A specialist maker of small automation equipment needs a four-axis SCARA robot arm for bench-top assembly cells that pick, place and press parts. It sells through dealers. Their fitters bolt the arm to the cell's table, connect it to a separate controller cabinet and service it on site with hand tools. One person must be able to lift it into place.

The cells are indoors and dry, and run all day. The load must stay up when power fails. If an axis overruns at full speed, the damage must stay within small parts that a fitter can change. The tool needs electrical and air connections on the arm, and people work beside the machine when it is stopped.

| Need | Target or limit |
|---|---|
| Yearly volume | 300 |
| Reach | 550 mm |
| Greatest payload | 6 kg |
| Downward push at the tool | 150 N, short presses |
| Shoulder / elbow range | at least ±110° / ±125° |
| Roll range | at least ±270° |
| Lift stroke | at least 180 mm, tool face down to 60 mm above the table or lower |
| Top speed: shoulder / elbow / lift / roll | 420°/s / 720°/s / 1,100 mm/s / 2,000°/s |
| Shoulder and elbow, rest to top speed with 6 kg | 0.4 s at most |
| Repeatability at the tool | ±0.03 mm |
| Supply, total motor power | 220 V, 800 W |
| Mass | 25 kg at most |
| Height above the table, moving | 850 mm at most |
| Table holes | four M8 on a 170 mm square |
| Tool face | ISO 9409-1-50-4-M6 |
| User lines to the arm | 15 wires, two 6 mm and one 4 mm air tubes |
| Openings toward moving parts inside | must stop a 12 mm test finger |

**Design reasoning**

### What 6 kg at 550 mm asks

The payload, the lifting shaft, its collars and the tool flange come to about 7.3 kg. That is 72 N of weight, and 7.3 × 0.55² = 2.2 kg m² about the shoulder. Links and drives raise this to an estimated 3.9 kg m². Reaching 420°/s (7.33 rad/s) in 0.4 s then takes 3.9 × 7.33 / 0.4 = 71 N m. The elbow carries an estimated 0.52 kg m² and needs 0.52 × 12.57 / 0.4 = 16 N m.

A 150 N press at full reach tilts the shoulder bearing with 150 × 0.55 = 83 N m. An overrun at full speed brings ½ × 3.9 × 7.33² = 105 J to the shoulder's stop and 41 J to the elbow's.

### A long inner link and a short outer one

Two equal links of 275 mm would also reach 550 mm. I choose 325 and 225 mm. The load's inertia about the elbow goes with the square of the outer link, so it falls by a third (225² / 275² = 0.67), and the elbow is the faster of the two joints.

### Lift the tool, not the arm

The whole arm could ride up a column. With about 12 kg of links and drives added to the 7.3 kg, that is some 190 N, or over 200 W at 1.1 m/s before any acceleration. Lifting only a shaft at the nose takes 72 × 1.1 = 79 W and leaves most of the 800 W to the swinging joints.

The shaft is a 20 mm ball screw spline with 20 mm lead, so lift and roll share one axis. One nut turns on the screw tracks, the other on the spline. Bumpers against clamped collars allow 229.5 mm of travel. I use 200 mm and keep 14.75 mm at each end. Above its upper collar the shaft runs on for 90 mm, so that even at the bottom it still stands in the cover's opening.

### Joints without backlash

One arcminute of play at the shoulder moves the tool by 0.16 mm, five times the repeatability allowed, so ordinary planetary gearboxes lose. Both joints get strain wave units whose crossed roller bearings also carry the arm.

The ratio is 50:1, because 720°/s at the elbow already means 6,000 rpm at the motor, its limit. An 80:1 unit would need 9,600 rpm.

- **Shoulder:** size 25 with a 400 W motor gives 38 N m rated and 96 N m peak, against 71 N m.
- **Elbow:** size 20 with a 200 W motor gives 24 and 55 N m, against 16 N m.

Each motor, turned 6061 flange, seal and reducer is built as a cartridge on the bench. The elbow's motor sits in the outer arm, so the inner arm carries no wiring.

### Lift and roll in the nose

The lift motor (100 W, 0.32 N m) drives the screw nut through a 24:36 belt: 0.32 × 1.5 × 2π / 0.020 = 151 N before losses, 130 N rated and 390 N peak. At 1,100 mm/s it runs at 4,950 rpm. The load puts 72 × 0.020 / (2π × 1.5) = 0.15 N m on the lift brake, which holds 0.5 N m. The roll motor needs a brake too. Without it the shaft could spin down through a locked screw nut.

Roll needs about 11:1. In one stage from a 20-tooth pulley, the large wheel would have some 216 teeth and measure 206 mm, in an arm 97 mm wide at the nose. Two belts, 20:60 and 20:72, give 10.8:1 through a countershaft. At 9.6 N m peak the second belt pulls 9.6 / 0.0344 = 279 N, so it is 15 mm wide.

### Stops that crush

A steel lug on a pinned ring runs in a track in the inner arm, with an acetal buffer on each flank. The shoulder's buffer has a section of 15 × 12 mm. At about 90 MPa it pushes back with 16 kN and takes 105 J in 6.5 mm. The shoulder's buffer meets its track's end at ±121°, 1° past the range. From there the arm would reach the conduit socket after 11.7 mm, so some 5.2 mm remain. A range of ±125° would take away 5°, or 4.5 mm at 51 mm radius, and leave only 0.7 mm.

As the buffer swells, the torque rises to an estimated 1,170 N m. Five spring pins of 17.5 kN double shear, each used in single shear at 48 mm radius, carry 2,100 N m. The elbow has smaller buffers and three pins. Roll must exceed one turn in total, which a plain fixed stop cannot allow, so its limit is left to the encoder and controller.

### Three castings and what hangs on them

Base, inner arm and outer arm are sand cast in A356 and milled at their seats. Iron would be 2.7 times as heavy against a 25 kg limit, and two of the three castings have to be swung. At 300 a year, sand moulds with cores suit the hollow shapes. They ask for 1° of draft, 5 mm walls and 3 mm inside corners.

The inner arm must be open somewhere for its core, so it is open underneath. Ribs at 45° carry the twist from a press with the elbow bent.

The cover and nose cover are moulded in flame-retardant ABS, 3 and 2.5 mm thick. Their openings round the shaft are 42 mm wide, which leaves (42 − 20) / 2 = 11 mm while the shaft stands in them. Sheet-metal pieces are laser cut, and bent where needed. Carrier, collars and tool flange are turned, and the bearing housing and lift motor mount are milled.

### Wires over the elbow

Leads through the joints would need a 23 mm hole through both reducers and motors. A corrugated conduit from the base to a swivel above the elbow avoids that. Seven leads and three air tubes fill 44% of its bore. Under each swivel the leads run in a free loop to a clip, so twist never reaches a plug.

Motors, reducers, screw spline, lift brake, belts, bearings, fittings and connectors are bought.

### Building it and opening it again

1. The shoulder cartridge goes into the base, then its stop, then the inner arm.
2. The outer arm is filled on the bench. Both roll belts are tensioned while they lie open.
3. The elbow cartridge joins the arms.
4. The harness is screwed down at both ends, and its couplings are pushed in through the base's hatch.
5. The covers go on, then bumpers, collars and tool flange.

With the arm straight, the main cover lifts off past the conduit after four screws. A 6 mm pin through matching holes finds the zero of shoulder and elbow.

### Check against the brief

- **Volume, 300 a year:** met by the processes chosen.
- **Reach:** met, 325 + 225 = 550 mm.
- **Payload, 6 kg:** met on drive torque. Bearing life is to be tested.
- **150 N push:** met for short presses from the 390 N peak. An empty tool needs 137 N from the drive, above the 130 N rating, so it cannot push all day. The shoulder bearing's tilt is to be checked against its rating: 83 N m from a press, but some 250 N m when the lift brakes a falling load at its 390 N peak (390 × 0.55 = 215 N m, plus the links' weight). The elbow's bearing then sees 390 × 0.225 = 88 N m and needs the same check.
- **Ranges:** met, ±120°, ±126° and ±360°. With the shoulder beyond 90° and the elbow folded past about 140° to the same side, the tool flange can hit the base. The elbow's stop guards this: with 1° to the buffer and some 7° of crush (5 mm at 41 mm radius), the elbow stops at 134°. There the tool's axis passes 234 mm from the shoulder's, and the base's hatch tab and the flange need 179 + 31.5 = 210 mm. A track of ±142° would leave the guard to software alone.
- **Lift:** met, 200 mm, with the tool face from 49 to 249 mm above the table.
- **Speeds:** met, at 3,500, 6,000, 4,950 and 3,600 rpm against 6,000, but the elbow runs at its motor's limit with nothing in hand.
- **0.4 s to speed:** met on estimated inertias when one joint moves alone, about 0.3 s at the shoulder. Both at once, the same way and at full stretch, miss it: the load alone adds 7.3 × 0.55 × 0.225 × 12.57 / 0.4 = 28 N m, and 99 N m exceeds the shoulder's 96 N m peak. The buyer must allow such moves more time, or the shoulder needs a stronger drive. Other joint moves are to be tested. In all-day running, bursts of 71 N m may fill at most (38 / 71)² = 29% of the time. The motors' heat under the closed cover is still to be worked out.
- **Repeatability:** to be tested.
- **Supply:** met, 220 V and 400 + 200 + 100 + 100 = 800 W.
- **Mass:** met at an estimated 19.6 kg without the tool flange, and some 22 kg at worst with it. To be weighed.
- **Height:** met. The shaft tops out at 797.5 mm. The conduit's arch rises as the shoulder folds and is to be measured, but 589 mm of hose between ends at 301 and 651 mm cannot pass 651 + (589 − 350) / 2 + 14 = 785 mm.
- **Table and user lines:** met, with four 9 mm holes on a 170 mm square, and 15-pole sockets and 6, 6 and 4 mm tube unions at both ends.
- **Tool face:** met for the threads' positions, the pin, the 31.5 mm recess and the 63 mm rim. With a rim of 70 mm, a tool that centres on the rim would not fit. There are no bolt holes outside the threads, as on a 58 mm circle they would reach 58 + 6.6 = 64.6 mm.
- **12 mm finger:** met at both shaft openings with 11 mm. The upper one lies at 561 mm, and the shaft's top sinks no lower than 797.5 − 229.5 = 568 mm. Without the 90 mm above its collar it would sink to 478 mm, and leave all 42 mm open whenever the tool face is less than about 117 mm above the table. The longer shaft stays clear of the conduit: with the elbow at 134° the two links stand 46° apart and the conduit at most 20.2° from the inner one, which leaves 225 × sin 25.8° = 98 mm between centres. The full finger test is still to be done.
- **Load held without power:** met, 0.5 against 0.15 N m. Both brakes act through belts, so a broken belt would let the load sink. At rest the load pulls the lift belt with only 0.15 / 0.0191 = 8 N at the motor's pulley. The manual must have all three belts changed at the age that their maker sets, and the tool lowered or propped before hands go under it. Whether the buyer accepts this is open; if not, the brakes must act on the nuts.
- **Overrun damage:** at shoulder and elbow confined to the buffers by calculation, if the motor's power is cut. To be tested, as are the jolt on the elbow's reducer when the shoulder crashes and the grip of the lift's collars. The energy on the lift's bumpers has yet to be calculated. Roll has no stop, so an overrun could tear the tool's lines: it needs one that allows two turns. The buffers are hidden, and changing the shoulder's means lifting off the inner arm. The stops cannot be adjusted.
- **Spline belt:** 279 N is close to the estimated 299 N that it allows, which is to be checked against its maker's rating.

design.py (build123d, millimetres) builds the pieces and their assembly, and ends with product, the parts list, where each made piece names the folder of its shop programs. Its other words: bodies: what moves as one, the first standing still; joins: how the copies of a body hold; joints: a tree, each at 0 in the pose drawn; holds_by: the pair that keeps a setting, or hand, or load; flexible: thin and springy; stops: copies that meet at the end of a range; couples: gears, screws, belts and cables; cables: drawn only; order: each copy with the way it comes from, and how far; show: about six seconds of the product at work; stands: false if it is held, hung or bolted down; mounted: what a wall, door or bench holds; slings: cloth or cord fast to two bodies; in_place: wound, tied or threaded where it sits; yearly: how many are made in a year; spec: the ratings, loads, sizes and flows of such a product; aside: pushed off its place meanwhile; drives: what moves each axis; tools: tool points with their payload; unit: two parts of one bought reducer or screw. Part 1 of 4:

FILE: design.py
"""Four-axis SCARA robot, 550 mm reach. Each link is drawn with its own joint at x = 0 and reaches toward -x."""
import math
from functools import cache

from build123d import *


# ---- Axes
INNER_L, OUTER_L = 325, 225
J1_POSE, J2_POSE, ROLL_POSE = -11, 38, -65
J1_RANGE, J2_RANGE, ROLL_RANGE = 120, 126, 360  # each way from the straight arm; the stops' buffers take the rest of the room
OVERTRAVEL = 1  # degrees from the end of a range to its buffer
MASTER_D, MASTER_R, MASTER_DEPTH, MASTER_BOSS = 6, {1: 70, 2: 55}, 4, 16  # holes 6 H7 in which a pin finds the zeros of J1 and J2

# ---- General
DRAFT, MOULD_DRAFT = 1, 0.6  # degrees, castings and covers
CAST_R = 3  # inside corners of castings
LEAD_IN, RING_EDGE = 0.5, 0.3
EDGE_BREAK = 0.3  # on the milled edges that a hand or a lead meets
RING_PLAY = 0.15  # it comes off the spigots of the dowelled motor flanges
PIN_PRESS = 0.02  # dowel holes are reamed this much off size, the one in the base's deck over size
PITCH = {3: 0.5, 4: 0.7, 5: 0.8, 6: 1, 8: 1.25}
CLEAR = {3: 3.4, 4: 4.5, 5: 5.5, 6: 6.6, 8: 9}
SINK = {3: 6.8, 4: 9}  # countersinks for ISO 10642
CLINCH_HOLE, CLINCH_D = {4: 5.4, 5: 6.4}, {4: 7.9, 5: 8.7}  # self-clinching nuts
THIN_SHEET, SHEET, PLATE, MOTOR_PLATE = 1.5, 2, 3, 4
SMALL_THREAD, POST_THREAD = 6.5, 10  # depths of blind M3 and M4 threads

# ---- Base
FOOT, FOOT_T, FOOT_R, FOOT_BOLTS = 200, 10, 15, 170  # four M8 on a 170 square
FOOT_PIN_D, FOOT_PIN_DEPTH, FOOT_PIN_AT = 6, 6, [(-62, -70), (62, 70)]  # locating holes 6 H7 in the underside
COLUMN_D, BASE_H, BASE_CHAMFER, FOOT_FILLET = 170, 280, 6, 5
BLOCK_W, BLOCK_BLEND, BLOCK_EDGE, BLOCK_CORNER = 120, 14, 4, 10
REAR_X, OVERHANG_X, SLOPE_Z = 92, 162, 120  # the slope rises at 45 degrees
BASE_WALL, REAR_WALL, DECK_T, FLOOR_RING_T = 5, 8, 12, 12
BOTTOM_OPENING, BOTTOM_D, BOTTOM_SEAT, BOTTOM_RECESS, BOTTOM_PCD = 132, 154, 155, 4, 143
PANEL_AT, PANEL_L, PANEL_W, PANEL_PAD = 43.5, 52, 108, 4  # its middle, measured up the slope
PANEL_SCREWS, PANEL_THREAD, PANEL_CUT_OUT, PANEL_WINDOW, WINDOW_AT, WINDOW_R = (38, 97), 7.5, (22, 62), (42, 83), 1, 4.5
CONNECTOR_AT, CONNECTOR, CONNECTOR_SCREWS, CONNECTOR_TAIL = 6, (34, 84, 19), (24, 73), 10
HATCH_Z, HATCH, HATCH_SEAT, HATCH_R, HATCH_WINDOW, HATCH_SCREWS = 232, (108, 70), (109, 71), 6, (88, 62), (98, 50)
HATCH_TAB, HATCH_NOTCH = (20, 10), (4, 24)  # a finger tab on the far edge
PORT_PITCH, PORT_Z, PORT_D, PORT_TUBES, BASE_PORT_L, ARM_PORT_L = 25, 67, 12, (6, 6, 4), 19, 8.5
BULKHEAD = {6: dict(thread=14, flats=17), 4: dict(thread=12, flats=14)}  # push-in bulkhead unions by their tube: M14x1 and M12x1
BULKHEAD_L, BULKHEAD_HEX, TUBE_DEPTH, RELEASE_L, PORT_SEAT = 36, 4, 17, 2.5, 22
DSUB_Z, DSUB_SCREWS, DSUB_POST_HOLE, DSUB_CUT_OUT, DSUB_R, DSUB_TAIL = 40, 33.3, 3.2, (28.8, 11.4), 3.2, 12  # IEC 60807-3 size A, mounted from behind its plate
DSUB_PLATE, DSUB_SEAT, DSUB_WINDOW, DSUB_PLATE_SCREWS = (58, 20), (59, 21), (42, 16), 50  # a wired socket passes the window
SPOT_DEPTH = 1
EARTH_X, EARTH_Y, EARTH_Z, EARTH_RIB, EARTH_RIB_AT = 132, -37, (208, 218, 242, 252), (10, 24), (129.5, 200)  # a rib behind the hatch
EARTH_FACE, EARTH_FACE_AT, EARTH_FACE_R, BASE_CLIP_Z = (20, 56), (-33, 230), 5.5, 230  # faced and kept bare; the harness's clip lies between the earth screws
PANEL_STUD, SOCKET_STUD, ROOF_STUD, EARTH_WASHER_T = (-14, 0), (24, -19), (-28, -10), 0.9  # earth studs of connector panel, socket plate and conduit plate

# ---- Conduit, nominal size 23, with Pg21 fittings that keep its full bore
CONDUIT_D, CONDUIT_BORE, CONDUIT_R, RIB_PITCH, RIB_DEPTH = 28.5, 23, 350, 5, 1.5
SOCKET_X, SOCKET_D, SOCKET_H = 112, 32, 30
ELBOW_D, ELBOW_R, CROWN_Z, CUFF_D, CUFF_L, CUFF_GRIP = 27.5, 42, 651, 33.5, 16.5, 12
SWIVEL_THREAD, SWIVEL_PITCH, SWIVEL_STUD, SWIVEL_HOLE, SWIVEL_NUT, SWIVEL_MOUTH = 28.3, 1.588, 10, 28.6, (32, 3.5), 1.2  # Pg21, DIN 40430
SPIGOT_D, SWIVEL_BEAD, SWIVEL_PLAY, STUD_FLANGE, CUFF_SQUEEZE = 27, (10, 13), 0.2, 1.5, 0.2
SOCKET_PLATE, SOCKET_SEAT, SOCKET_R, SOCKET_WINDOW, SOCKET_SCREWS = (76, 80), (77, 81), 6, (62, 58), (64, 68)  # flush in the deck; the harness's plugs pass the window
SUPPORT_T, SUPPORT_BEND, SUPPORT_SUNK, ROOF_PLATE_D, ROOF_PLATE_W = 4, 5, 3.5, 78, 56  # the conduit plate and its two supports, under the cover's roof
SUPPORT_Y, SUPPORT_X, SUPPORT_FOOT, SUPPORT_KNEE, SUPPORT_LIP, SUPPORT_NUT_AT = 35.5, (4, 26), (-38.5, -6), 51.5, 16.5, (15, 22.5)
COVER_SLOT, LID_PLAY, SPINE_X, SPINE_NECK, SPINE_W = 36, 0.5, 42, 38, (52, 46.5)  # the box lid's spine is wider than the cover's slot, from foot to head
SPINE_KNEE, SPINE_END, SPINE_TAB_X, SPINE_TAB_W, SPINE_NUT_AT = 75, 27, 19.5, 28, (26, 0)  # it narrows to its neck over 75 degrees of its lower bend; its tab reaches under the conduit plate
BUNDLE_D, BUNDLE_TURN, DUCT_PLAY, LOOP_R = 15, -45, 0.3, 23  # the electric leads lie in one round bundle, to one side of the air tubes
P_CLIP_W, P_CLIP_T, P_CLIP_LINER, P_CLIP_RIM, P_CLIP_BEND, P_CLIP_GAP, P_CLIP_SCREW, P_CLIP_END = 12, 0.8, 1.5, 1.2, 1.5, 0.2, 17, 22.5  # DIN 3016, round the bundle

# ---- J1 and J2: cup-type strain wave units on turned motor flanges
GEAR = {  # from the mounting face, +z toward the output
    1: dict(size=25, flange=107, body=86, pcd=96, bolts=8, length=36, output=63, register=67, teeth=63.5, hub=16, out_pcd=42, out_m=8, o_ring=77),
    2: dict(size=20, flange=93, body=72, pcd=82, bolts=6, length=28, output=53, register=56, teeth=50.8, hub=17.5, out_pcd=32, out_m=6, o_ring=64)}
GEAR_RATIO, GEAR_FLANGE_T, REGISTER_H, OUTPUT_PROUD, OUTPUT_T, HUB_D, HUB_L = 50, 10, 3, 2.5, 12, 26, 20
J1_MOUNT_Z, J2_MOUNT_Z = 288, 353
J1_RING_D, J1_RING_H, J1_STEP_D, J1_STEP_H, J1_SPIGOT_D = 132, 10.5, 122, 1.5, 82
J2_RING_D, J2_RING_SUNK, J2_OPENING, J2_OPENING_R = 100, 2, 62, 6.5
FLANGE_RECESS = 4
SEAL_D, SEAL_OD, SEAL_W, SEAL_LIP_D = 20, 35, 7, 30
MOTOR_RING_D, RING_CORD, GROOVE_W, GROOVE_DEPTH = 53, 1.5, 2, 1.15  # O-ring 53 x 1.5
SLEEVE_L, SLEEVE_EDGE, WASHER_D, WASHER_T = 8, 0.4, 22, 2.5
SLEEVE_NOSE_D, SLEEVE_NOSE_ANGLE = 16.5, 25  # the lead-in that DIN 3760 asks for the seal's lip; the nose bears on the shaft's shoulder only
KEY_W, KEY_L, KEY_SUNK, KEY_AT = 5, 16, 3, 20.5  # DIN 6885 A
CLOCK_PIN_D, CLOCK_PIN_L = 4, 10
CARTRIDGE_POCKET = (10, 3.5)
CLAMP_RING = {1: (57, 27), 2: (46, 18)}  # they spread the output screws' load on the casting

# ---- Hard stops: a lug on a pinned steel ring, between two buffers that run in a track of the inner arm
STOP = {  # middle, and half of lug and foot, in degrees; top and floor from the reducer's mounting face
    1: dict(ring=117, middle=0, lug=13, foot=33, top=32.5, radius=51, track=17, floor=38.5, width=15, length=20, bead=5),
    2: dict(ring=92, middle=180, lug=11, foot=23, top=30.5, radius=41, track=12, floor=31.5, width=9, length=14, bead=4)}
STOP_RING_T, STOP_PLAY, STOP_FOOT_Z, STOP_POCKET_W, LAND_Z = 5, 0.2, 20.5, 9.5, 21
SWELL_R, SWELL_W, SWELL_FLOOR = 39.5, 8, 36.5  # J2's buffers hang, and its track's floor keeps them in their seats; a crushed one swells into this groove
BEAD_SUNK, BEAD_PRESS = 0.4, 0.1  # the centre of a buffer's bead lies 0.4 of the bead's diameter deep in the lug
STOP_PIN_D, STOP_PIN_L, STOP_PIN_WALL = 5, 35, 1  # ISO 8752, through stop ring, reducer, motor flange and casting

# ---- AC servo motors, 60 and 40 mm flanges
SERVO = {
    60: dict(corner=80, plate=7, pilot=50, pilot_h=3, pcd=70, m=5, shaft=14, out=30, journal=17, drum=31, cap=24),
    40: dict(corner=54, plate=5, pilot=30, pilot_h=2.5, pcd=46, m=4, shaft=8, out=25, journal=10, drum=19, cap=20)}
MOTOR_SIZE, STATOR_L = {1: 60, 2: 60, 3: 40, 4: 40}, {1: 88, 2: 66, 3: 58, 4: 58}
MOTOR_BRAKE_L, SHAFT_FLAT, MOTOR_THREAD = 34, 0.5, 11
END_PLUG_AT, END_PLUG_L, SIDE_PLUG_AT, SIDE_PLUG_L = (21, 9), 18, 25, 20
PLUG_SIDE, PLUG_Z = {3: -1, 4: 1}, {"power": -48, "brake": -75}

# ---- Inner arm
INNER_Z, INNER_H, SHOULDER_R, TIP_R, INNER_EDGE = 292.5, 55, 67.5, 52.5, 2
RECESS_FROM, RECESS_L, RECESS_H, RECESS_R = 100, 145, 29.5, 12
RECESS_DEPTH = 13
INNER_WALL, RIB_T, RIB_CROSSINGS = 5, 5, (-115, -225)  # ribs at 45 degrees cross on the middle rib and take the arm's torsion
GEAR_ROOM, WEB_T, HEAD_ROOM_D = {1: 120, 2: 95}, 10, 58
LID_D, LID_PCD = 76, 67  # screw covers

# ---- Outer arm and covers
OUTER_Z, OUTER_H, NOSE_R, TAIL_R, SIDE_R = 360, 62.5, 48.5, 53, 1200
BOX_W, BOX_X = 83, 87
LUG_X, LUG_R, LUG_OUT, LUG_H = (-194, -34), 7, 4.5, 8
OUTER_WALL, OUTER_FLOOR, J2_PAD, IDLER_PAD, NUT_SEAT, NUT_SEAT_D, NUT_BOSS = 5, 6, 14, 10, 22, 72, 25
POST_Y, POST_R, POST_PITCH, BRACKET_X, BOX_POSTS = 44, 6.5, 24, (-34, -12), [(68, -36), (68, 36)]  # posts under the plates and brackets
ARM_PORT_PITCH, ARM_PORT_Z, ARM_DSUB_Z, BUTTON_AT, LAMP_AT = 22, 29.5, 50, (-11, 15), (11, 15)  # in the box's rear wall
BUTTON_THREAD, LAMP_THREAD, BUTTON_TAIL = 12, 8, 18
COVER_H, COVER_WALL, COVER_CHAMFER, ROOF_R, ROOF_FROM = 148, 3, 10, 225, -96
COVER_FILLET, NOSE_FILLET, NOSE_POST_FILLET = 6, 1.3, 1.8  # inside corners of the two covers
SHUT_OFF, SLOT_BEVEL = 3, 23  # degrees: the flat inside the cover's tail, on which its mould shuts, and the slot's edges outside that flat
SLEEVE_D, SLEEVE_TOP = 50, 138.5
SLEEVE_ROOT = 1.5  # a sharp root would crack at a knock
SLEEVE_MOUTH = 42
LIMITER_D, LIMITER_BORE, LIMITER_H, LIMITER_PRESS = 4.5, 3.2, 4.5, 0.1  # brass sleeves take the cover screws' load off the plastic
NOSE_COVER_H, NOSE_TAIL_R, NOSE_RING_H, NOSE_WALL = 33, 27, 5, 2.5
WELL_D, WELL_WALL, NOSE_WELLS, TAIL_WELLS = 6.2, 1.8, (41.2, 120), (20.8, 55)  # radius and angle

# ---- Quill
QUILL_D, QUILL_BORE, QUILL_LEAD, QUILL_Z, QUILL_L, QUILL_TAIL, BALL_TRACK, SPLINE_TURN = 20, 14, 20, 200, 521.5, 90, 1.2, 12  # the tail above the upper collar never leaves the cover's opening
COLLAR_D, COLLAR_H, COLLAR_SCREW_X, BUMPER_H, BUMPER_EDGE, BUMPER_BORE = 38, 12, 14.3, 6.5, 2, 19.4
COLLAR_TURN, COLLAR_NOTCH = 120, 6  # the collars' slits and screws face away
TOOL_D, TOOL_T, TOOL_HUB_D, TOOL_HUB_H = 63, 12, 45, 40
TOOL_SCREW_X, TOOL_SCREW_Z, TOOL_POCKET_D, TOOL_NOTCH, CLAMP_SEAT, CLAMP_BORE, SLIT = 16, (27.5, 42.5), 10.5, 2, 4.5, QUILL_D, 1.5
TOOL_PILOT, TOOL_PILOT_H, TOOL_FACE_PCD, TOOL_PIN_D, TOOL_PIN_TURN, TOOL_THREAD = 31.5, 6, 50, 6, 202.5, 7  # the tool's face is ISO 9409-1-50-4-M6
QUILL_FLAT, QUILL_FLAT_L, CLOCK_SCREW_Z, CLOCK_SCREW_L = 1, 16, 20, 12  # a set screw on this flat clocks the tool flange

# ---- Lift and roll drives
NUT_D, NUT_FLANGE_D, NUT_FLANGE_T, NUT_PCD = 48, 64, 6, 56
SPLINE_NUT = dict(seat=36, pcd=30, body=21, low=-38, high=21, end=-1)  # from the flange's bearing face
SCREW_NUT = dict(seat=39.5, pcd=31, body=19, low=-25, high=20, end=1)
CARRIER_H, CARRIER_D, CARRIER_SKIRT, CARRIER_PLAY, CARRIER_THREAD = 48, 68, 3, 0.1, 10
BELT_FORM = {  # land and back from the pitch line; a groove's root radius, depth, flank angle and tip radius; half a belt tooth
    3: dict(name="3GT", land=0.38, back=0.89, root=0.85, depth=1.14, flank=12, tip=0.25, tooth=[(0.3, 1.05), (0.66, 0.75), (0.85, 0.2), (1.1, 0)]),
    5: dict(name="HTD 5M", land=0.57, back=1.17, root=1.6, depth=2.16, flank=6, tip=0.48, tooth=[(0.58, 1.94), (1.25, 1.3), (1.55, 0.35), (1.95, 0)])}
LIFT_BELT = dict(pitch=5, width=9, teeth=70, wheels=(36, 24), centres=99.5)
ROLL_BELT = dict(pitch=3, width=15, teeth=95, wheels=(72, 20), centres=69)
MOTOR_BELT = dict(pitch=3, width=9, teeth=95, wheels=(20, 60), centres=80.2)
LIFT_BELT_Z, ROLL_BELT_Z, MOTOR_BELT_Z = 449.5, 343, 407.5
BELT_ROOM, RIM_T, RIM_H, PULLEY_HUB_L, IDLER_TURN = 2, 1.5, 1.8, 7, 9
SMALL_HUB_D, LARGE_HUB_D, JACK_L = 18, 24, 30
SPLINE_HUB_D, SPLINE_HUB_H, SCREW_HUB_D, SCREW_HUB_H, PULLEY_BORE, PULLEY_POCKET = 46, 6.5, 44, 4.5, 20.6, (7.5, 4.5)
DRIVER_HUB_D, DRIVER_HUB_H, DRIVER_TURN, SQUARE, SQUARE_D, SQUARE_L = 20, 8.5, -45, 12, 16, 11
BRAKE_D, BRAKE_BORE, BRAKE_H, BRAKE_PCD, BRAKE_DISC_Z, BRAKE_DISC_T = 48, 18, 16, 36, 11, 3
MOUNT, MOUNT_H, MOUNT_WEB, MOUNT_WINDOW, MOUNT_R, MOUNT_GAP, MOUNT_SCREWS = (42, 66), 44, 7, (52, 23), 5.5, 28, (30, 56)
SLIDE_W, SLIDE_L, SLIDE_TRAVEL, PILOT_PLAY = 99, 42, 4, 0.4
LIFT_TAB = dict(x=-43.5, y=(0,), width=20, height=19, hole=12)
ROLL_TAB = dict(x=29.5, y=(-40.5, 40.5), width=11, height=23.5, hole=17)
BEARING_D, BEARING_OD, BEARING_W, BEARING_GAP, BEARING_Z = 10, 26, 8, 10, 363  # two 6000-2RS
IDLER_END_D, IDLER_COLLAR_D, BEARING_SHOULDER, SPACER_D = 8, 13, 22, 25.9
HOUSING_D, HOUSING_Z, HOUSING_H, HOUSING_BAR, HOUSING_SCREWS, HOUSING_TRAVEL = 32, 361, 31.5, (18, 90, 11), 74, 3
HOUSING_JACK_M, HOUSING_JACK_L, HOUSING_JACK_Y, JACK_SEAT_D, JACK_SEAT_DEPTH, JACK_POCKET, JACK_POCKET_R = 6, 20, 35, 18, 2, (23, 88), 8.5
CLIP_GROOVE, CLIP_SLOT, CLIP_T = 27.2, 1.3, 1.2  # DIN 472, 26 x 1.2

# ---- Electrics
BRACKET_WALL_X, BRACKET_H, BRACKET_FOOT_L, BRACKET_FOOT_W, SHELF_L, SHELF_W = -43, 57.5, 37, 11, 41, 76
BRACKET_STUDS, BRACKET_CLIP = [(-42, 33.5), (-42, 45.5)], (42, 45.5)  # beside the motors, where a driver reaches them from the front
BOARD_T, BOARD_POST = 1.6, 8
ARM_BOARD, ARM_BOARD_X, ARM_BOARD_HOLES = (44, 84), -20, [(x, y) for x in (-12, 12) for y in (-33, 33)]
ARM_SOCKETS = {"trunk": (14, 16), "J2 encoder": (14, -4.5), "24 V": (14, -21), "J3 encoder": (-15, 19), "J3 brake": (-15, 5),
               "J4 brake": (-15, -5), "J4 encoder": (-15, -19), "lamp": (0, 35), "button": (0, -35)}
BASE_BOARD, BASE_BOARD_X, BASE_BOARD_HOLES = (21, 56), 32, [(0, -24.5), (0, 24.5)]
BASE_SOCKETS = {"controller": (-7, 10), "cells": (-7, -15), "trunk": (6.5, 12), "J1 encoder": (6.5, -12)}
PLUG_H, TERMINAL_T, TERMINAL_L = 8, 0.75, 17
POWER_COUPLING, USER_COUPLING, UNION = (10, 39, 33), (8, 25, 25), {6: (12.8, 34.5), 4: (10.4, 32.5)}
PARKED = {"power": (46, -14, 154), "user": (30, -50, 150), "left air": (72, 17, 150), "middle air": (58, 27, 150), "right air": (68, 40, 150)}  # the couplings hang in the column, on their service loops
CELL_D, CELL_L, CELL_PITCH, CELL_Z, HOLDER, HOLDER_X, HOLDER_THREAD = 14.3, 50.3, 15.5, 8.5, (63, 57, 11), -11.5, 4.2

# ---- Worked out from the sizes above
SEAM_Z = OUTER_Z + OUTER_H
SUPPORT_TOP = COVER_H - SUPPORT_SUNK
QUILL_X = -OUTER_L
IDLER_X = QUILL_X + ROLL_BELT["centres"]
LIFT_X = QUILL_X + LIFT_BELT["centres"]
ROLL_X = IDLER_X + MOTOR_BELT["centres"]
SPLINE_Z = OUTER_Z + NUT_SEAT
SCREW_Z = SPLINE_Z + CARRIER_H
SPLINE_FACE, LIFT_FACE = ROLL_BELT["width"] + BELT_ROOM, LIFT_BELT["width"] + BELT_ROOM
SPLINE_PULLEY_Z, LIFT_PULLEY_Z = ROLL_BELT_Z - SPLINE_FACE / 2, LIFT_BELT_Z - LIFT_FACE / 2
SPLINE_WEB = SPLINE_Z + SPLINE_NUT["low"] - SPLINE_PULLEY_Z
SCREW_PULLEY_H, SCREW_SEAT_H = RIM_T + LIFT_FACE + SCREW_HUB_H, SCREW_Z + SCREW_NUT["high"] - LIFT_PULLEY_Z + RIM_T
LOW_BUMPER_Z, HIGH_BUMPER_Z = QUILL_Z + TOOL_HUB_H + COLLAR_H, QUILL_Z + QUILL_L - QUILL_TAIL - COLLAR_H
LIFT_UP = SPLINE_PULLEY_Z - LOW_BUMPER_Z - BUMPER_H  # from bumper to bumper: 200 of working stroke and 15 of overtravel each way
LIFT_DOWN = HIGH_BUMPER_Z - BUMPER_H - (LIFT_PULLEY_Z + LIFT_FACE + SCREW_HUB_H)
IDLER_Z = SPLINE_PULLEY_Z - RIM_T
IDLER_HUBS = (SPLINE_PULLEY_Z + SPLINE_FACE + RIM_T + PULLEY_HUB_L, MOTOR_BELT_Z - (MOTOR_BELT["width"] + BELT_ROOM) / 2 - RIM_T - PULLEY_HUB_L)
IDLER_L = MOTOR_BELT_Z + (MOTOR_BELT["width"] + BELT_ROOM) / 2 + RIM_T - IDLER_Z
LEAN, MOULD_LEAN = math.tan(math.radians(DRAFT)), math.tan(math.radians(MOULD_DRAFT))
SLOPE = Plane((REAR_X, 0, SLOPE_Z), x_dir=(1, 0, 1), z_dir=(1, 0, -1))
PANEL_SEAT = Plane(SLOPE.from_local_coords((PANEL_AT, 0, PANEL_PAD)), x_dir=SLOPE.x_dir, z_dir=SLOPE.z_dir)
MOTOR_L = {axis: length + SERVO[MOTOR_SIZE[axis]]["cap"] + MOTOR_BRAKE_L * (axis == 4) for axis, length in STATOR_L.items()}
CELL_X = [(k - 1.5) * CELL_PITCH for k in range(4)]
HOLDER_SCREWS = [(-CELL_PITCH, 0), (CELL_PITCH, 0)]
HOLDER_AT, ARM_BOARD_AT, BASE_BOARD_AT = ([(x0 + x, y) for x, y in holes] for x0, holes in ((HOLDER_X, HOLDER_SCREWS), (ARM_BOARD_X, ARM_BOARD_HOLES), (BASE_BOARD_X, BASE_BOARD_HOLES)))
PORT_SEAT_X, HATCH_SEAT_X = REAR_X - SPOT_DEPTH, OVERHANG_X - THIN_SHEET

INNER = Rot(0, 0, J1_POSE)
OUTER = INNER * Pos(-INNER_L, 0, 0) * Rot(0, 0, J2_POSE)
QUILL = OUTER * Pos(QUILL_X, 0, 0) * Rot(0, 0, ROLL_POSE)
SPAN = math.hypot(SOCKET_X - OUTER.position.X, OUTER.position.Y)
DUCT = Pos(OUTER.position) * Rot(0, 0, math.degrees(math.atan2(-OUTER.position.Y, SOCKET_X - OUTER.position.X)))
FLIP = Rot(180, 0, 0)
JOINT = {1: Pos(0, 0, J1_MOUNT_Z), 2: OUTER * Pos(0, 0, J2_MOUNT_Z) * FLIP}


def motor_face(j):
    """Where the motor's flange lies, from the reducer's mounting face."""
    return -GEAR[j]["hub"] - SLEEVE_L - SERVO[60]["pilot_h"]


def circle_of(d, count, first=0, centre=(0, 0)):
    turns = [math.radians(first + k * 360 / count) for k in range(count)]
    return [(centre[0] + d / 2 * math.cos(t), centre[1] + d / 2 * math.sin(t)) for t in turns]


def corners_of(size, centre=(0, 0)):
    return [(centre[0] + a * size[0] / 2, centre[1] + b * size[1] / 2) for a, b in ((-1, -1), (1, -1), (1, 1), (-1, 1))]


def both_sides(radius, angle, x=0):
    return [(x + radius * math.cos(math.radians(angle)), side * radius * math.sin(math.radians(angle))) for side in (-1, 1)]


def gear_bolts(j):
    return circle_of(GEAR[j]["pcd"], GEAR[j]["bolts"], 180 / GEAR[j]["bolts"])


def clock_pin(j):
    return circle_of(GEAR[j]["pcd"], 1, 360 / GEAR[j]["bolts"])


def stop_pins(j, turn=0):
    """Between the reducer's screws, wherever no cartridge screw or clock dowel stands."""
    count = GEAR[j]["bolts"]
    return [at for k, at in enumerate(circle_of(GEAR[j]["pcd"], count, turn)) if k not in (0, 1, count // 2)]


def stop_pockets(j):
    """The angles of the screws whose heads stand in a stop's foot. J2's narrow foot ends short of its screws."""
    return [angle for angle in (-180 / GEAR[j]["bolts"], 180 / GEAR[j]["bolts"]) if abs(angle) < STOP[j]["foot"]]


def buffer_nose(j):
    """The angle from the middle of a stop's lug to the centre of a buffer's round nose."""
    stop = STOP[j]
    return stop["lug"] + math.degrees((stop["length"] - stop["width"] / 2) / stop["radius"])


def stop_track(j):
    """The arc on which the buffers run in the inner arm, as radius, middle and half its angle. Its round ends are the hard stops."""
    stop = STOP[j]
    slack = math.degrees((stop["track"] - stop["width"]) / 2 / stop["radius"])
    return stop["radius"], stop["middle"], {1: J1_RANGE, 2: J2_RANGE}[j] + OVERTRAVEL + buffer_nose(j) - slack


def stop_beads(j):
    """Where the buffers' beads lie in the flanks of a lug that points to +x."""
    stop = STOP[j]
    return both_sides(stop["radius"], stop["lug"] - math.degrees(BEAD_SUNK * stop["bead"] / stop["radius"]))


def wheel_d(pitch, teeth):
    """Diameter of a timing pulley over its teeth."""
    return teeth * pitch / math.pi - 2 * BELT_FORM[pitch]["land"]


def groove_flank(pitch, teeth):
    """One flank of the groove on +x: the centre and end of its root arc, then the start, centre and end of its tip arc."""
    form, radius = BELT_FORM[pitch], wheel_d(pitch, teeth) / 2
    along, across = (Vector(1, 0).rotate(Axis.Z, form["flank"] + turn) for turn in (0, 90))
    root = Vector(radius - form["depth"] + form["root"], 0)
    foot = root + across * (form["root"] + form["tip"])
    tip = foot + along * (math.sqrt((radius - form["tip"]) ** 2 - foot.dot(across) ** 2) - foot.dot(along))
    return root, root + across * form["root"], tip - across * form["tip"], tip, tip.normalized() * radius


SIDE_X = ((SIDE_R - NOSE_R) ** 2 - (SIDE_R - TAIL_R) ** 2 - OUTER_L ** 2) / (2 * OUTER_L)  # centre of the outer arm's bowed side
SIDE_Y = math.sqrt((SIDE_R - TAIL_R) ** 2 - SIDE_X ** 2)
LUGS = [(x, side * (math.sqrt(SIDE_R ** 2 - (x - SIDE_X) ** 2) - SIDE_Y + LUG_OUT)) for x in LUG_X for side in (-1, 1)]
LIFT_POSTS, ROLL_POSTS = (corners_of((POST_PITCH, 2 * POST_Y), (x, 0)) for x in (LIFT_X, ROLL_X))
BRACKET_POSTS = [(x, side * POST_Y) for x in BRACKET_X for side in (-1, 1)]
HOUSING_AT = [(IDLER_X, side * HOUSING_SCREWS / 2) for side in (-1, 1)]
WELLS = both_sides(*NOSE_WELLS, QUILL_X) + both_sides(*TAIL_WELLS, IDLER_X)
NUT_SCREWS = circle_of(NUT_PCD, 6, 30)
MASTER_AT = {1: (-MASTER_R[1], 0), 2: (MASTER_R[2] - INNER_L, 0)}
SOCKET_PLATE_AT, EARTH_AT = corners_of(SOCKET_SCREWS), [(EARTH_Y, z) for z in EARTH_Z]
SUPPORT_NUTS = [(SUPPORT_NUT_AT[0], side * SUPPORT_NUT_AT[1]) for side in (-1, 1)]
BAR_POCKET, HOUSING_SLOT = (HOUSING_BAR[0] + HOUSING_TRAVEL + 1, HOUSING_BAR[1] + 2), (HOUSING_D + HOUSING_TRAVEL + 0.4, HOUSING_D + 0.4)
HOUSING_JACK_AT = [(IDLER_X - (HOUSING_BAR[0] + HOUSING_TRAVEL + HOUSING_JACK_M) / 2, side * HOUSING_JACK_Y) for side in (-1, 1)]
BASE_PORTS, ARM_PORTS = ([(k * pitch, z) for k in (-1, 0, 1)] for pitch, z in ((PORT_PITCH, PORT_Z), (ARM_PORT_PITCH, ARM_PORT_Z)))


# ---- Features that many pieces share. Each works inside the caller's BuildPart.
def rod(d, z0, z1, at=((0, 0),), plane=Plane.XY, mode=Mode.ADD):
    with Locations(*[plane.location * Pos(x, y, (z0 + z1) / 2) for x, y in at]):
        Cylinder(d / 2, abs(z1 - z0), mode=mode)


def bore(d, z0, z1, at=((0, 0),), plane=Plane.XY):
    rod(d, z0, z1, at, plane, Mode.SUBTRACT)


def slab(size, r, z0, z1, at=((0, 0),), plane=Plane.XY, mode=Mode.ADD):
    """A block with upright corners of radius r; a slot where r is half its width."""
    with BuildSketch(plane.offset(min(z0, z1))) as outline:
        with Locations(*at):
            if abs(2 * r - min(size)) < 1e-6:
                SlotOverall(max(size), min(size), rotation=90 * (size[1] > size[0]))
            elif r:
                RectangleRounded(*size, r)
            else:
                Rectangle(*size)
    extrude(outline.sketch, amount=abs(z1 - z0), dir=plane.z_dir, mode=mode)


def pocket(size, r, z0, z1, at=((0, 0),), plane=Plane.XY):
    slab(size, r, z0, z1, at, plane, Mode.SUBTRACT)


def arc_pocket(centre, radius, middle, half, width, z0, z1):
    with BuildSketch(Plane.XY.offset(min(z0, z1))) as slot:
        with BuildLine() as arc:
            CenterArc(centre, radius, middle - half, 2 * half)
        SlotArc(arc.edge(), width)
    extrude(slot.sketch, amount=abs(z1 - z0), dir=(0, 0, 1), mode=Mode.SUBTRACT)


def drafted(outline, z0, z1, angle=DRAFT, mode=Mode.ADD):
    """Extrudes an outline of the XY plane from z0 to z1, narrowing by the draft angle."""
    prisms = [Solid.extrude(Pos(0, 0, z0) * face, (0, 0, z1 - z0)) for face in outline.faces()]
    neutral = Plane((0, 0, z0), z_dir=(0, 0, z1 - z0))
    add([prism.draft([f for f in prism.faces() if abs(f.normal_at().Z) < 0.5], neutral, angle) for prism in prisms], mode=mode)


def hexagon(flats, z0, z1, plane=Plane.XY, mode=Mode.ADD):
    with BuildSketch(plane.offset(min(z0, z1))) as outline:
        RegularPolygon(flats / 2, 6, major_radius=False)
    extrude(outline.sketch, amount=abs(z1 - z0), dir=plane.z_dir, mode=mode)


def turned(profile, at=((0, 0),), plane=Plane.XY, mode=Mode.ADD):
    """Revolves a closed profile of (diameter, z) points; a third number chamfers that corner."""
    with BuildSketch(Plane.XZ) as section:
        Polygon(*[(d / 2, z) for d, z in chamfered(profile)], align=None)
    solid = revolve(section.sketch, Axis.Z, mode=Mode.PRIVATE)
    add([plane.location * Pos(x, y) * solid for x, y in at], mode=mode)


def chamfered(profile):
    points = []
    for before, (d, z, *size), after in zip([profile[-1], *profile], profile, [*profile[1:], profile[0]]):
        for other in (before, after) if size else ():
            run = math.hypot((other[0] - d) / 2, other[1] - z)
            points.append((d + (other[0] - d) * size[0] / run, z + (other[1] - z) * size[0] / run))
        points += [] if size else [(d, z)]
    return points


def blind_thread(m, face, depth, at, plane=Plane.XY):
    """depth is signed along z; the core hole runs three pitches further."""
    bore(m, face, face + depth, at, plane)
    bore(m - PITCH[m], face, face + depth + math.copysign(3 * PITCH[m], depth), at, plane)


def lead_in(d, face, way, at=((0, 0),), size=LEAD_IN):
    """Chamfers the mouth of a bore that runs from face along way."""
    turned([(0, face), (d + 2 * size, face), (d, face + way * size), (0, face + way * size)], at, mode=Mode.SUBTRACT)


def countersink(m, face, at):
    with Locations(*[(x, y, face) for x, y in at]):
        CounterSinkHole(CLEAR[m] / 2, SINK[m] / 2, counter_sink_angle=90)


def tooth_gaps(pitch, teeth, z0, z1):
    """Cuts a timing pulley's grooves: round roots, flared flanks and rounded tips."""
    form, (root, a, b, _, c) = BELT_FORM[pitch], groove_flank(pitch, teeth)
    with BuildSketch() as groove:
        with BuildLine():
            RadiusArc(root - (form["root"], 0), a, form["root"])
            Line(a, b)
            RadiusArc(b, c, -form["tip"])
            Polyline(c, c + (1, 0), (c.X + 1, 0))
            mirror(about=Plane.XZ)
        make_face()
    with BuildSketch(Plane.XY.offset(z0)) as grooves:
        with PolarLocations(0, teeth):
            add(groove.sketch)
    extrude(grooves.sketch, amount=z1 - z0, dir=(0, 0, 1), mode=Mode.SUBTRACT)


def bent_strip(corners, thickness, start, end, radius=None, plane=Plane.XZ):
    """A strip that lies to the left of corners in an upright plane, and reaches from start to end across it. Its bends are one thickness inside, or radius."""
    across, radius = Vector(*[abs(v) for v in plane.z_dir]), radius or thickness
    ways = [(Vector(*b) - Vector(*a)).normalized() for a, b in zip(corners, corners[1:])]
    lefts = [Vector(-way.Y, way.X) * thickness for way in ways]
    back = [Vector(*c) + step for c, step in zip(corners, [lefts[0], *[a + b for a, b in zip(lefts, lefts[1:])], lefts[-1]])]
    with BuildSketch(Plane(across * start, plane.x_dir, plane.z_dir)) as section:
        Polygon(*corners, *[tuple(c)[:2] for c in back[::-1]], align=None)
        for before, after, *pair in zip(ways, ways[1:], corners[1:], back[1:]):
            for corner, size in zip(pair if before.cross(after).Z > 0 else pair[::-1], (radius + thickness, radius)):
                fillet(section.vertices().sort_by_distance(corner)[0], size)
    extrude(section.sketch, amount=end - start, dir=across)


def is_corner(vertex, edges):
    a, b = (edge.tangent_at(end) for edge in edges for end in (0, 1) if (edge @ end - Vector(vertex)).length < 1e-4)
    return a.cross(b).length > 0.01


def is_crease(edge, faces):
    a, b = (face.normal_at(edge @ 0.5) for face in faces if edge in face.edges())
    return a.cross(b).length > 0.1


def sector(inner, outer, first, last):
    """The part of a ring between two radii and two angles."""
    with BuildSketch() as plan:
        with BuildLine():
            a, b = (CenterArc((0, 0), radius, first, last - first) for radius in (inner, outer))
            Line(a @ 0, b @ 0)
            Line(a @ 1, b @ 1)
        make_face()
    return plan.sketch


# ---- Base
def base_plan(inset):
    with BuildSketch() as plan:
        Circle(COLUMN_D / 2 - inset)
        Rectangle(OVERHANG_X + 20, BLOCK_W - 2 * inset, align=(Align.MIN, Align.CENTER))
        fillet(plan.vertices().filter_by_position(Axis.X, 10, COLUMN_D / 2), BLOCK_BLEND + inset)
    return plan.sketch


def base_side(grow, top, corner, y):
    """The rear block from the side, grown behind and below, in the plane at y."""
    knee = SLOPE_Z - grow * math.tan(math.pi / 8)
    with BuildSketch(Plane.XZ.offset(-y)) as side:
        Polygon((0, -20), (REAR_X + grow, -20), (REAR_X + grow, knee), (OVERHANG_X + grow, knee + OVERHANG_X - REAR_X), (OVERHANG_X + grow, top), (0, top), align=None)
        fillet([v for v in side.vertices() if v.X > 1 and v.Y > 0], corner)
    return side.sketch


@cache
def base_outside():
    """Column, rear block and foot, drafted away from the parting at y = 0."""
    crown, flank = FOOT_T + FOOT / 2 * LEAN, BLOCK_W / 2
    with BuildPart() as block:
        loft([base_side((flank - abs(y)) * LEAN, BASE_H, BLOCK_CORNER, y) for y in (-flank, 0, flank)], ruled=True)
        fillet([e for e in block.edges() if abs(e.center().Y) > flank - 1 and e.center().X > 1 and e.center().Z > -19], BLOCK_EDGE)
        with Locations((REAR_X - 2 * BLOCK_EDGE, 0, 0)):
            Box(FOOT, FOOT, BASE_H, align=(Align.MAX, Align.CENTER, Align.MIN))
    with BuildPart() as base:
        extrude(base_plan(0), amount=BASE_H)
        chamfer(base.edges().group_by(Axis.Z)[-1], BASE_CHAMFER)
        add(block.part, mode=Mode.INTERSECT)
        with BuildSketch(Plane.YZ):
            Polygon((-FOOT / 2, 0), (FOOT / 2, 0), (FOOT / 2, FOOT_T), (0, crown), (-FOOT / 2, FOOT_T), align=None)
        extrude(amount=FOOT / 2, both=True)
        fillet([e for e in base.edges() if FOOT_T < e.bounding_box().min.Z and e.bounding_box().max.Z < crown + 0.1 and abs(e.center().Y) > 1 and abs(e.center().X) < FOOT / 2 - 1], FOOT_FILLET)
        with BuildSketch():
            Rectangle(FOOT, FOOT)
            RectangleRounded(FOOT, FOOT, FOOT_R, mode=Mode.SUBTRACT)
        extrude(amount=2 * FOOT_T, mode=Mode.SUBTRACT)
    return base.part


@cache
def base_room():
    """The hollow that the sand core leaves."""
    with BuildPart() as block:
        extrude(base_side(-REAR_WALL, BASE_H - DECK_T, 2 * CAST_R, 0), amount=BLOCK_W / 2 - BASE_WALL, both=True)
        fillet([e for e in block.edges() if abs(e.center().Y) > 1 and e.center().X > 1 and e.center().Z > -19], CAST_R)
        with Locations((REAR_X - REAR_WALL - 2 * CAST_R, 0, 0)):
            Box(FOOT, FOOT, BASE_H, align=(Align.MAX, Align.CENTER, Align.MIN))
        rod(COLUMN_D - 2 * BASE_WALL + 1, 0, BASE_H)
    with BuildPart() as room:
        extrude(Pos(0, 0, FLOOR_RING_T) * base_plan(BASE_WALL), amount=BASE_H - DECK_T - FLOOR_RING_T)
        fillet(room.edges().group_by(Axis.Z)[0] + room.edges().group_by(Axis.Z)[-1], CAST_R + 1)
        add(block.part, mode=Mode.INTERSECT)
        with BuildSketch(Plane.XY.offset(EARTH_RIB_AT[1])) as rib:
            with Locations((EARTH_RIB_AT[0], BASE_WALL - BLOCK_W / 2)):
                Rectangle(*EARTH_RIB, align=(Align.CENTER, Align.MIN))
                Rectangle(3 * EARTH_RIB[0], BASE_WALL, align=(Align.CENTER, Align.MAX))
            fillet([v for v in rib.vertices() if abs(v.X - EARTH_RIB_AT[0]) < EARTH_RIB[0]], CAST_R)
        extrude(rib.sketch, amount=BASE_H - EARTH_RIB_AT[1], dir=(0, 0, 1), mode=Mode.SUBTRACT)
    return room.part


def panel_pad():
    with BuildSketch() as pad:
        Polygon(*[(side * (PANEL_L / 2 + (PANEL_W / 2 - abs(y)) * LEAN), side * y) for side in (1, -1) for y in (-PANEL_W / 2, 0, PANEL_W / 2)], align=None)
        fillet([v for v in pad.vertices() if abs(v.Y) > 1], CAST_R)
    return pad.sketch

def make_base():
    rear, hatch = Plane.YZ.offset(PORT_SEAT_X), Plane.YZ.offset(HATCH_SEAT_X)
    with BuildPart() as base:
        add(base_outside())
        extrude(PANEL_SEAT * panel_pad(), amount=PANEL_PAD + 1, dir=-PANEL_SEAT.z_dir)
        add(base_room(), mode=Mode.SUBTRACT)
        # underside
        bore(CLEAR[8], 0, 2 * FOOT_T, corners_of((FOOT_BOLTS, FOOT_BOLTS)))
        bore(FOOT_PIN_D, 0, FOOT_PIN_DEPTH, FOOT_PIN_AT)
        bore(BOTTOM_OPENING, 0, FLOOR_RING_T + 1)
        bore(BOTTOM_SEAT, 0, BOTTOM_RECESS)
        bore(4, 0, FLOOR_RING_T + 1, circle_of(BOTTOM_PCD, 4, 45))
        # deck
        deck = (BASE_H - DECK_T - 1, BASE_H)
        bore(J1_SPIGOT_D, *deck)
        lead_in(J1_SPIGOT_D, BASE_H, -1)
        bore(5, *deck, gear_bolts(1))
        bore(CLOCK_PIN_D + PIN_PRESS, *deck, clock_pin(1))
        bore(STOP_PIN_D, *deck, stop_pins(1))
        bore(MASTER_D, BASE_H - MASTER_DEPTH, BASE_H, [MASTER_AT[1]])
        pocket(SOCKET_SEAT, SOCKET_R + 0.5, BASE_H - SUPPORT_T, BASE_H, [(SOCKET_X, 0)])
        pocket(SOCKET_WINDOW, SOCKET_R + 0.5, *deck, [(SOCKET_X, 0)])
        bore(4, *deck, corners_of(SOCKET_SCREWS, (SOCKET_X, 0)))
        # rear wall
        bore(PORT_SEAT, 0, 5, BASE_PORTS, rear)
        for tube, at in zip(PORT_TUBES, BASE_PORTS):
            bore(BULKHEAD[tube]["thread"], -REAR_WALL - 1, 0, [at], rear)
        pocket(DSUB_SEAT, DSUB_R, 0, 5, [(0, DSUB_Z)], rear)
        pocket(DSUB_WINDOW, DSUB_R, -REAR_WALL - 1, 0, [(0, DSUB_Z)], rear)
        bore(3, -REAR_WALL - 1, 0, circle_of(DSUB_PLATE_SCREWS, 2, 0, (0, DSUB_Z)), rear)
        pocket(HATCH_SEAT, HATCH_R + 0.5, 0, 5, [(0, HATCH_Z)], hatch)
        pocket(HATCH_WINDOW, HATCH_R, -REAR_WALL - 1, 0, [(0, HATCH_Z)], hatch)
        bore(4, -REAR_WALL - 1, 0, corners_of(HATCH_SCREWS, (0, HATCH_Z)), hatch)
        # earth rib
        pocket(EARTH_FACE, EARTH_FACE_R, EARTH_X, EARTH_X + EARTH_RIB[0], [EARTH_FACE_AT], Plane.YZ)
        bore(4, EARTH_X - EARTH_RIB[0], EARTH_X, EARTH_AT, Plane.YZ)
        bore(5, EARTH_X - EARTH_RIB[0], EARTH_X, [(EARTH_Y, BASE_CLIP_Z)], Plane.YZ)
        # slope
        pocket(PANEL_WINDOW, WINDOW_R, -PANEL_PAD - REAR_WALL - 1, 0, [(WINDOW_AT, 0)], PANEL_SEAT)
        blind_thread(4, 0, -PANEL_THREAD, corners_of(PANEL_SCREWS), PANEL_SEAT)
    return base.part


def make_bottom_plate():
    with BuildPart() as plate:
        rod(BOTTOM_D, 0, THIN_SHEET)
        bore(CLEAR[4], 0, THIN_SHEET, circle_of(BOTTOM_PCD, 4, 45))
    return plate.part


def make_hatch():
    """It carries the cells and the battery board, which come out with it."""
    edge = HATCH[0] / 2
    with BuildPart() as hatch:
        slab(HATCH, HATCH_R, 0, THIN_SHEET)
        pocket((2 * HATCH_NOTCH[0], HATCH_NOTCH[1]), 0, 0, THIN_SHEET, [(edge, 0)])
        bent_strip([(edge - HATCH_NOTCH[0], 0), (edge, 0), (edge, HATCH_TAB[1])], THIN_SHEET, -HATCH_TAB[0] / 2, HATCH_TAB[0] / 2)
        bore(CLEAR[4], 0, THIN_SHEET, corners_of(HATCH_SCREWS))
        bore(CLEAR[3], 0, THIN_SHEET, HOLDER_AT + BASE_BOARD_AT)
    return hatch.part


def make_connector_panel():
    with BuildPart() as panel:
        slab((PANEL_L, PANEL_W), CAST_R, 0, SHEET)
        pocket(PANEL_CUT_OUT, SHEET, 0, SHEET, [(CONNECTOR_AT, 0)])
        bore(CLEAR[4], 0, SHEET, corners_of(PANEL_SCREWS))
        bore(CLEAR[3], 0, SHEET, corners_of(CONNECTOR_SCREWS, (CONNECTOR_AT, 0)))
        bore(4, 0, SHEET, [PANEL_STUD])
    return panel.part


def d_sub_opening():
    """The cut-out for the shell, with a slot to each jack post."""
    with BuildSketch() as opening:
        RectangleRounded(*DSUB_CUT_OUT, DSUB_R)
        SlotCenterToCenter(DSUB_SCREWS, DSUB_POST_HOLE)
    return opening.sketch


def make_d_sub_plate():
    with BuildPart() as plate:
        slab(DSUB_PLATE, CAST_R, 0, THIN_SHEET)
        extrude(d_sub_opening(), amount=THIN_SHEET, dir=(0, 0, 1), mode=Mode.SUBTRACT)
        bore(CLEAR[3], 0, THIN_SHEET, circle_of(DSUB_PLATE_SCREWS, 2))
    return plate.part


# ---- Inner arm
def pear(big, small, length):
    """Two circles and their tangents: the big one at the origin, the small one at x = length."""
    lean = math.asin((big - small) / length)
    a, b = Vector(math.sin(lean), math.cos(lean)) * big, Vector(length, 0) + Vector(math.sin(lean), math.cos(lean)) * small
    way = math.copysign(1, length)
    with BuildSketch() as outline:
        with BuildLine():
            Line(a, b)
            ThreePointArc(b, (length + way * small, 0), (b.X, -b.Y))
            Line((b.X, -b.Y), (a.X, -a.Y))
            ThreePointArc((a.X, -a.Y), (-way * big, 0), a)
        make_face()
    return outline.sketch


def inner_half_width(x):
    return SHOULDER_R + (SHOULDER_R - TIP_R) * x / INNER_L


def inner_seat(j, z):
    """Height in the inner arm of a level that lies z from a reducer's mounting face."""
    return J1_MOUNT_Z - INNER_Z + z if j == 1 else J2_MOUNT_Z - INNER_Z - z


def inner_bores(j):
    """The stepped seat of a reducer, as (diameter, from, to) along the arm's height."""
    gear, (mouth, back, way) = GEAR[j], ((0, INNER_H, 1) if j == 1 else (INNER_H, 0, -1))
    face = inner_seat(j, gear["length"])
    steps = [(GEAR_ROOM[j], mouth, inner_seat(j, LAND_Z)), (gear["pcd"] - 4, mouth, face - way * (OUTPUT_PROUD - 1)), (gear["output"], mouth, face)]
    return steps, [(LID_D + 0.4, back, back - way * PLATE), (HEAD_ROOM_D, back, face + way * WEB_T)]


def recess_plan(grow=0):
    middle = -RECESS_FROM - RECESS_L / 2
    with BuildSketch() as plan:
        with Locations(Pos(middle, inner_half_width(middle) - RECESS_DEPTH - grow) * Rot(0, 0, math.degrees(math.asin((SHOULDER_R - TIP_R) / INNER_L)))):
            RectangleRounded(RECESS_L + 2 * grow, 4 * RECESS_R, RECESS_R + grow, align=(Align.CENTER, Align.MIN))
    return plan.sketch


def inner_bay(corners, height, beside_recess=False):
    """A pocket of the underside: what the ribs, one wall and the hubs leave of a polygon."""
    with BuildPart() as bay:
        with BuildSketch() as mouth:
            Polygon(*corners, align=None)
            Polygon((-INNER_L, RIB_T / 2), (0, RIB_T / 2), (0, SHOULDER_R - INNER_WALL), (-INNER_L, TIP_R - INNER_WALL), align=None, mode=Mode.INTERSECT)
            for j, room in GEAR_ROOM.items():
                with Locations((-INNER_L * (j - 1), 0)):
                    Circle(room / 2 + INNER_WALL, mode=Mode.SUBTRACT)
                with Locations(MASTER_AT[j]):
                    Circle(MASTER_BOSS / 2, mode=Mode.SUBTRACT)
            if beside_recess:
                add(recess_plan(INNER_WALL), mode=Mode.SUBTRACT)
            fillet([v for v in mouth.vertices() if is_corner(v, mouth.edges())], 2 * CAST_R)
        drafted(mouth.sketch, -5, height, 1.5 * DRAFT)
        fillet(bay.edges().group_by(Axis.Z)[-1], CAST_R)
    return bay.part


def inner_bays():
    """Ten pockets between the ribs; the middle ones pass under the recesses."""
    full, low, (front, rear), step, far = INNER_H - INNER_WALL, INNER_H - RECESS_H - INNER_WALL, RIB_CROSSINGS, RIB_T / math.sqrt(2), SHOULDER_R
    ends = [[(front + step, 0), (0, 0), (0, far), (front + step + far, far)], [(rear - step, 0), (rear - step - far, far), (-INNER_L, far), (-INNER_L, 0)]]
    middles = [[(x, step), (x + far, step + far), (x - far, step + far)] for x in RIB_CROSSINGS]
    middles.append([(rear + step, 0), (front - step, 0), ((front + rear) / 2, (front - rear) / 2 - step)])
    bays = [inner_bay(corners, full) for corners in ends] + [inner_bay(corners, full, True) + inner_bay(corners, low) for corners in middles]
    return bays + [bay.mirror(Plane.XZ) for bay in bays]


def inner_arm_outside(stock=0):
    """The solid arm, with stock under it."""
    flare = (INNER_H / 2 + stock) * LEAN
    with BuildPart() as recess:
        drafted(recess_plan(), INNER_H + 1, INNER_H - RECESS_H)
        fillet(recess.edges().group_by(Axis.Z)[0], INNER_EDGE)
    with BuildPart() as arm:
        drafted(pear(SHOULDER_R + flare, TIP_R + flare, -INNER_L), -stock, INNER_H)
        fillet(arm.edges().group_by(Axis.Z)[-1], INNER_EDGE)
        add([recess.part, recess.part.mirror(Plane.XZ)], mode=Mode.SUBTRACT)
    return arm.part


def make_inner_arm():
    with BuildPart() as arm:
        add(inner_arm_outside())
        add(inner_bays(), mode=Mode.SUBTRACT)
        for j, way in ((1, 1), (2, -1)):
            gear, centre = GEAR[j], (-INNER_L * (j - 1), 0)
            seat, heads = inner_bores(j)
            for d, z0, z1 in seat + heads:
                bore(d, z0, z1, [centre])
            lead_in(gear["output"], seat[-2][2], way, [centre])
            bore(CLEAR[gear["out_m"]], 0, INNER_H, circle_of(gear["out_pcd"], 8, 0, centre))
            arc_pocket(centre, *stop_track(j), STOP[j]["track"], seat[0][2], inner_seat(j, STOP[j]["floor"]))
            blind_thread(3, heads[0][2], -way * SMALL_THREAD, circle_of(LID_PCD, 3, 0, centre))
        arc_pocket((-INNER_L, 0), SWELL_R, *stop_track(2)[1:], SWELL_W, inner_seat(2, STOP[2]["floor"]), inner_seat(2, SWELL_FLOOR))
        bore(MASTER_D, 0, INNER_H, MASTER_AT.values())
    return arm.part


def make_screw_cover():
    with BuildPart() as lid:
        rod(LID_D, -PLATE, 0)
        countersink(3, 0, circle_of(LID_PCD, 3))
    return lid.part


# ---- Outer arm
def outer_plan(inset):
    """Round nose and tail, joined by bowed sides."""
    centre = Vector(SIDE_X, -SIDE_Y)
    a, b = (centre + (Vector(x, 0) - centre).normalized() * (SIDE_R - inset) for x in (QUILL_X, 0))
    widest = SIDE_R - SIDE_Y - inset
    with BuildSketch() as plan:
        with BuildLine():
            ThreePointArc(a, (SIDE_X, widest), b)
            ThreePointArc(b, (TAIL_R - inset, 0), (b.X, -b.Y))
            ThreePointArc((b.X, -b.Y), (SIDE_X, -widest), (a.X, -a.Y))
            ThreePointArc((a.X, -a.Y), (QUILL_X - NOSE_R + inset, 0), a)
        make_face()
    return plan.sketch


def lug_plan(inset):
    with BuildSketch() as plan:
        for x, y in LUGS:
            with Locations((x, y - math.copysign(LUG_OUT, y))):
                SlotCenterToCenter(2 * LUG_OUT, 2 * (LUG_R - inset), rotation=90)
    return plan.sketch


@cache
def outer_room():
    """The tub, with fourteen posts along its walls and a floor that steps up under the nuts, the countershaft and J2."""
    top, stock = OUTER_H + 5, 2
    with BuildSketch() as mouth:
        add(outer_plan(OUTER_WALL))
        Rectangle(BOX_X - OUTER_WALL, BOX_W - 2 * OUTER_WALL, align=(Align.MIN, Align.CENTER))
        with Locations(*[(x, y + math.copysign(POST_R, y)) for x, y in LIFT_POSTS + ROLL_POSTS + BRACKET_POSTS]):
            SlotCenterToCenter(2 * POST_R, 2 * (POST_R - 1), rotation=90, mode=Mode.SUBTRACT)
        with Locations(*BOX_POSTS):
            Circle(OUTER_WALL, mode=Mode.SUBTRACT)
        fillet([v for v in mouth.vertices() if is_corner(v, mouth.edges())], CAST_R + 1)
    steps = [(QUILL_X - NOSE_R, NUT_BOSS), (QUILL_X + 45, NUT_BOSS), (QUILL_X + 50, IDLER_PAD + stock), (IDLER_X + 16, IDLER_PAD + stock), (IDLER_X + 26, OUTER_FLOOR),
             (-62, OUTER_FLOOR), (-48, J2_PAD), (47, J2_PAD), (58, OUTER_FLOOR), (BOX_X, OUTER_FLOOR)]
    with BuildPart() as room:
        drafted(mouth.sketch, top, 0)
        with BuildSketch(Plane.XZ) as floor:
            Polygon(*steps[::-1], (steps[0][0], -1), (BOX_X, -1), align=None)
            fillet([v for v in floor.vertices() if steps[0][0] < v.X < BOX_X], CAST_R + 1)
        extrude(amount=BOX_W, both=True, mode=Mode.SUBTRACT)
        edges = [e for f in room.faces() if f.normal_at().Z < -0.3 for e in f.edges()]
        fillet([e for e in edges if edges.count(e) == 1], CAST_R)
    return room.part


def outer_arm_outside(stock=0):
    """The solid arm, with stock on its rim, underside and rear face."""
    top = OUTER_H + stock
    with BuildPart() as arm:
        drafted(outer_plan(-stock * LEAN), top, -stock)
        with BuildSketch() as box:
            Rectangle(BOX_X + 3, BOX_W + 1 + 2 * stock * LEAN, align=(Align.MIN, Align.CENTER))
        drafted(box.sketch, top, -stock)
        drafted(lug_plan(-stock * LEAN), top, OUTER_H - LUG_H)
    return arm.part


def make_outer_arm():
    rear, quill = Plane.YZ.offset(BOX_X), (QUILL_X, 0)
    with BuildPart() as arm:
        add(outer_arm_outside())
        add(outer_room(), mode=Mode.SUBTRACT)
        split(bisect_by=rear, keep=Keep.BOTTOM)
        # J2
        bore(J2_RING_D, 0, J2_RING_SUNK)
        lead_in(J2_RING_D, 0, 1)
        pocket((J2_OPENING, J2_OPENING), J2_OPENING_R, 0, J2_PAD + 1)
        bore(5, 0, J2_PAD + 1, gear_bolts(2))
        bore(CLOCK_PIN_D + PIN_PRESS, 0, J2_PAD + 1, [(x, -y) for x, y in clock_pin(2)])
        bore(STOP_PIN_D, 0, J2_PAD + 1, [(x, -y) for x, y in stop_pins(2)])
        bore(MASTER_D, 0, MASTER_DEPTH, [(MASTER_R[2], 0)])
        # spline nut
        bore(NUT_SEAT_D, NUT_SEAT, OUTER_H, [quill])
        bore(NUT_D, 0, NUT_SEAT, [quill])
        lead_in(NUT_D, NUT_SEAT, -1, [quill])
        bore(CLEAR[4], 0, NUT_SEAT, [(QUILL_X + x, y) for x, y in NUT_SCREWS])
        # countershaft
        pocket(BAR_POCKET, BAR_POCKET[0] / 2, IDLER_PAD, OUTER_H, [(IDLER_X, 0)])
        pocket(JACK_POCKET, JACK_POCKET_R, IDLER_PAD, OUTER_H, [(IDLER_X - JACK_POCKET[0] / 2, 0)])
        pocket(HOUSING_SLOT, HOUSING_SLOT[1] / 2, 0, OUTER_H, [(IDLER_X, 0)])
        bore(5, 0, IDLER_PAD, HOUSING_AT)
        bore(HOUSING_JACK_M, 0, IDLER_PAD, HOUSING_JACK_AT)
        # posts, lugs and nose cover
        blind_thread(4, OUTER_H, -POST_THREAD, LIFT_POSTS + ROLL_POSTS + BRACKET_POSTS + BOX_POSTS)
        bore(3, OUTER_H - LUG_H, OUTER_H, LUGS)
        blind_thread(3, 0, SMALL_THREAD, WELLS)
        # rear wall
        wall = -2 * OUTER_WALL
        for tube, at in zip(PORT_TUBES, ARM_PORTS):
            bore(BULKHEAD[tube]["thread"], wall, 0, [at], rear)
        bore(BUTTON_THREAD, wall, 0, [BUTTON_AT], rear)
        bore(LAMP_THREAD, wall, 0, [LAMP_AT], rear)
        pocket(DSUB_WINDOW, DSUB_R, wall, 0, [(0, ARM_DSUB_Z)], rear)
        bore(3, wall, 0, circle_of(DSUB_PLATE_SCREWS, 2, 0, (0, ARM_DSUB_Z)), rear)
    return arm.part


# ---- Covers
@cache
def cover_dome(inset):
    """The cover's outside, or with an inset its hollow: upright walls under a roof that falls to the nose."""
    top, radius, nose = COVER_H - inset, ROOF_R - inset, QUILL_X - NOSE_R - 5
    with BuildPart() as dome:
        drafted(outer_plan(inset), 0, COVER_H + 5, MOULD_DRAFT)
        with BuildSketch(Plane.XZ):
            with BuildLine():
                low = (nose, top - radius + math.sqrt(radius ** 2 - (ROOF_FROM - nose) ** 2))
                Polyline(low, (nose, COVER_H + 10), (BOX_X, COVER_H + 10), (BOX_X, top), (ROOF_FROM, top))
                RadiusArc((ROOF_FROM, top), low, -radius)
            make_face()
        extrude(amount=BOX_W, both=True, mode=Mode.SUBTRACT)
        roof = dome.faces().filter_by(lambda f: f.normal_at().Z > 0.5)
        rim = [e for f in roof for e in f.edges() if abs(e.center().Y) > 1 or abs(e.center().X - ROOF_FROM) > 1]
        chamfer(rim, COVER_CHAMFER - inset * (2 - math.sqrt(2)))
        if inset:
            fillet([e for e in dome.edges() if e.center().Z > 1 and is_crease(e, dome.faces())], COVER_FILLET)
    return dome.part
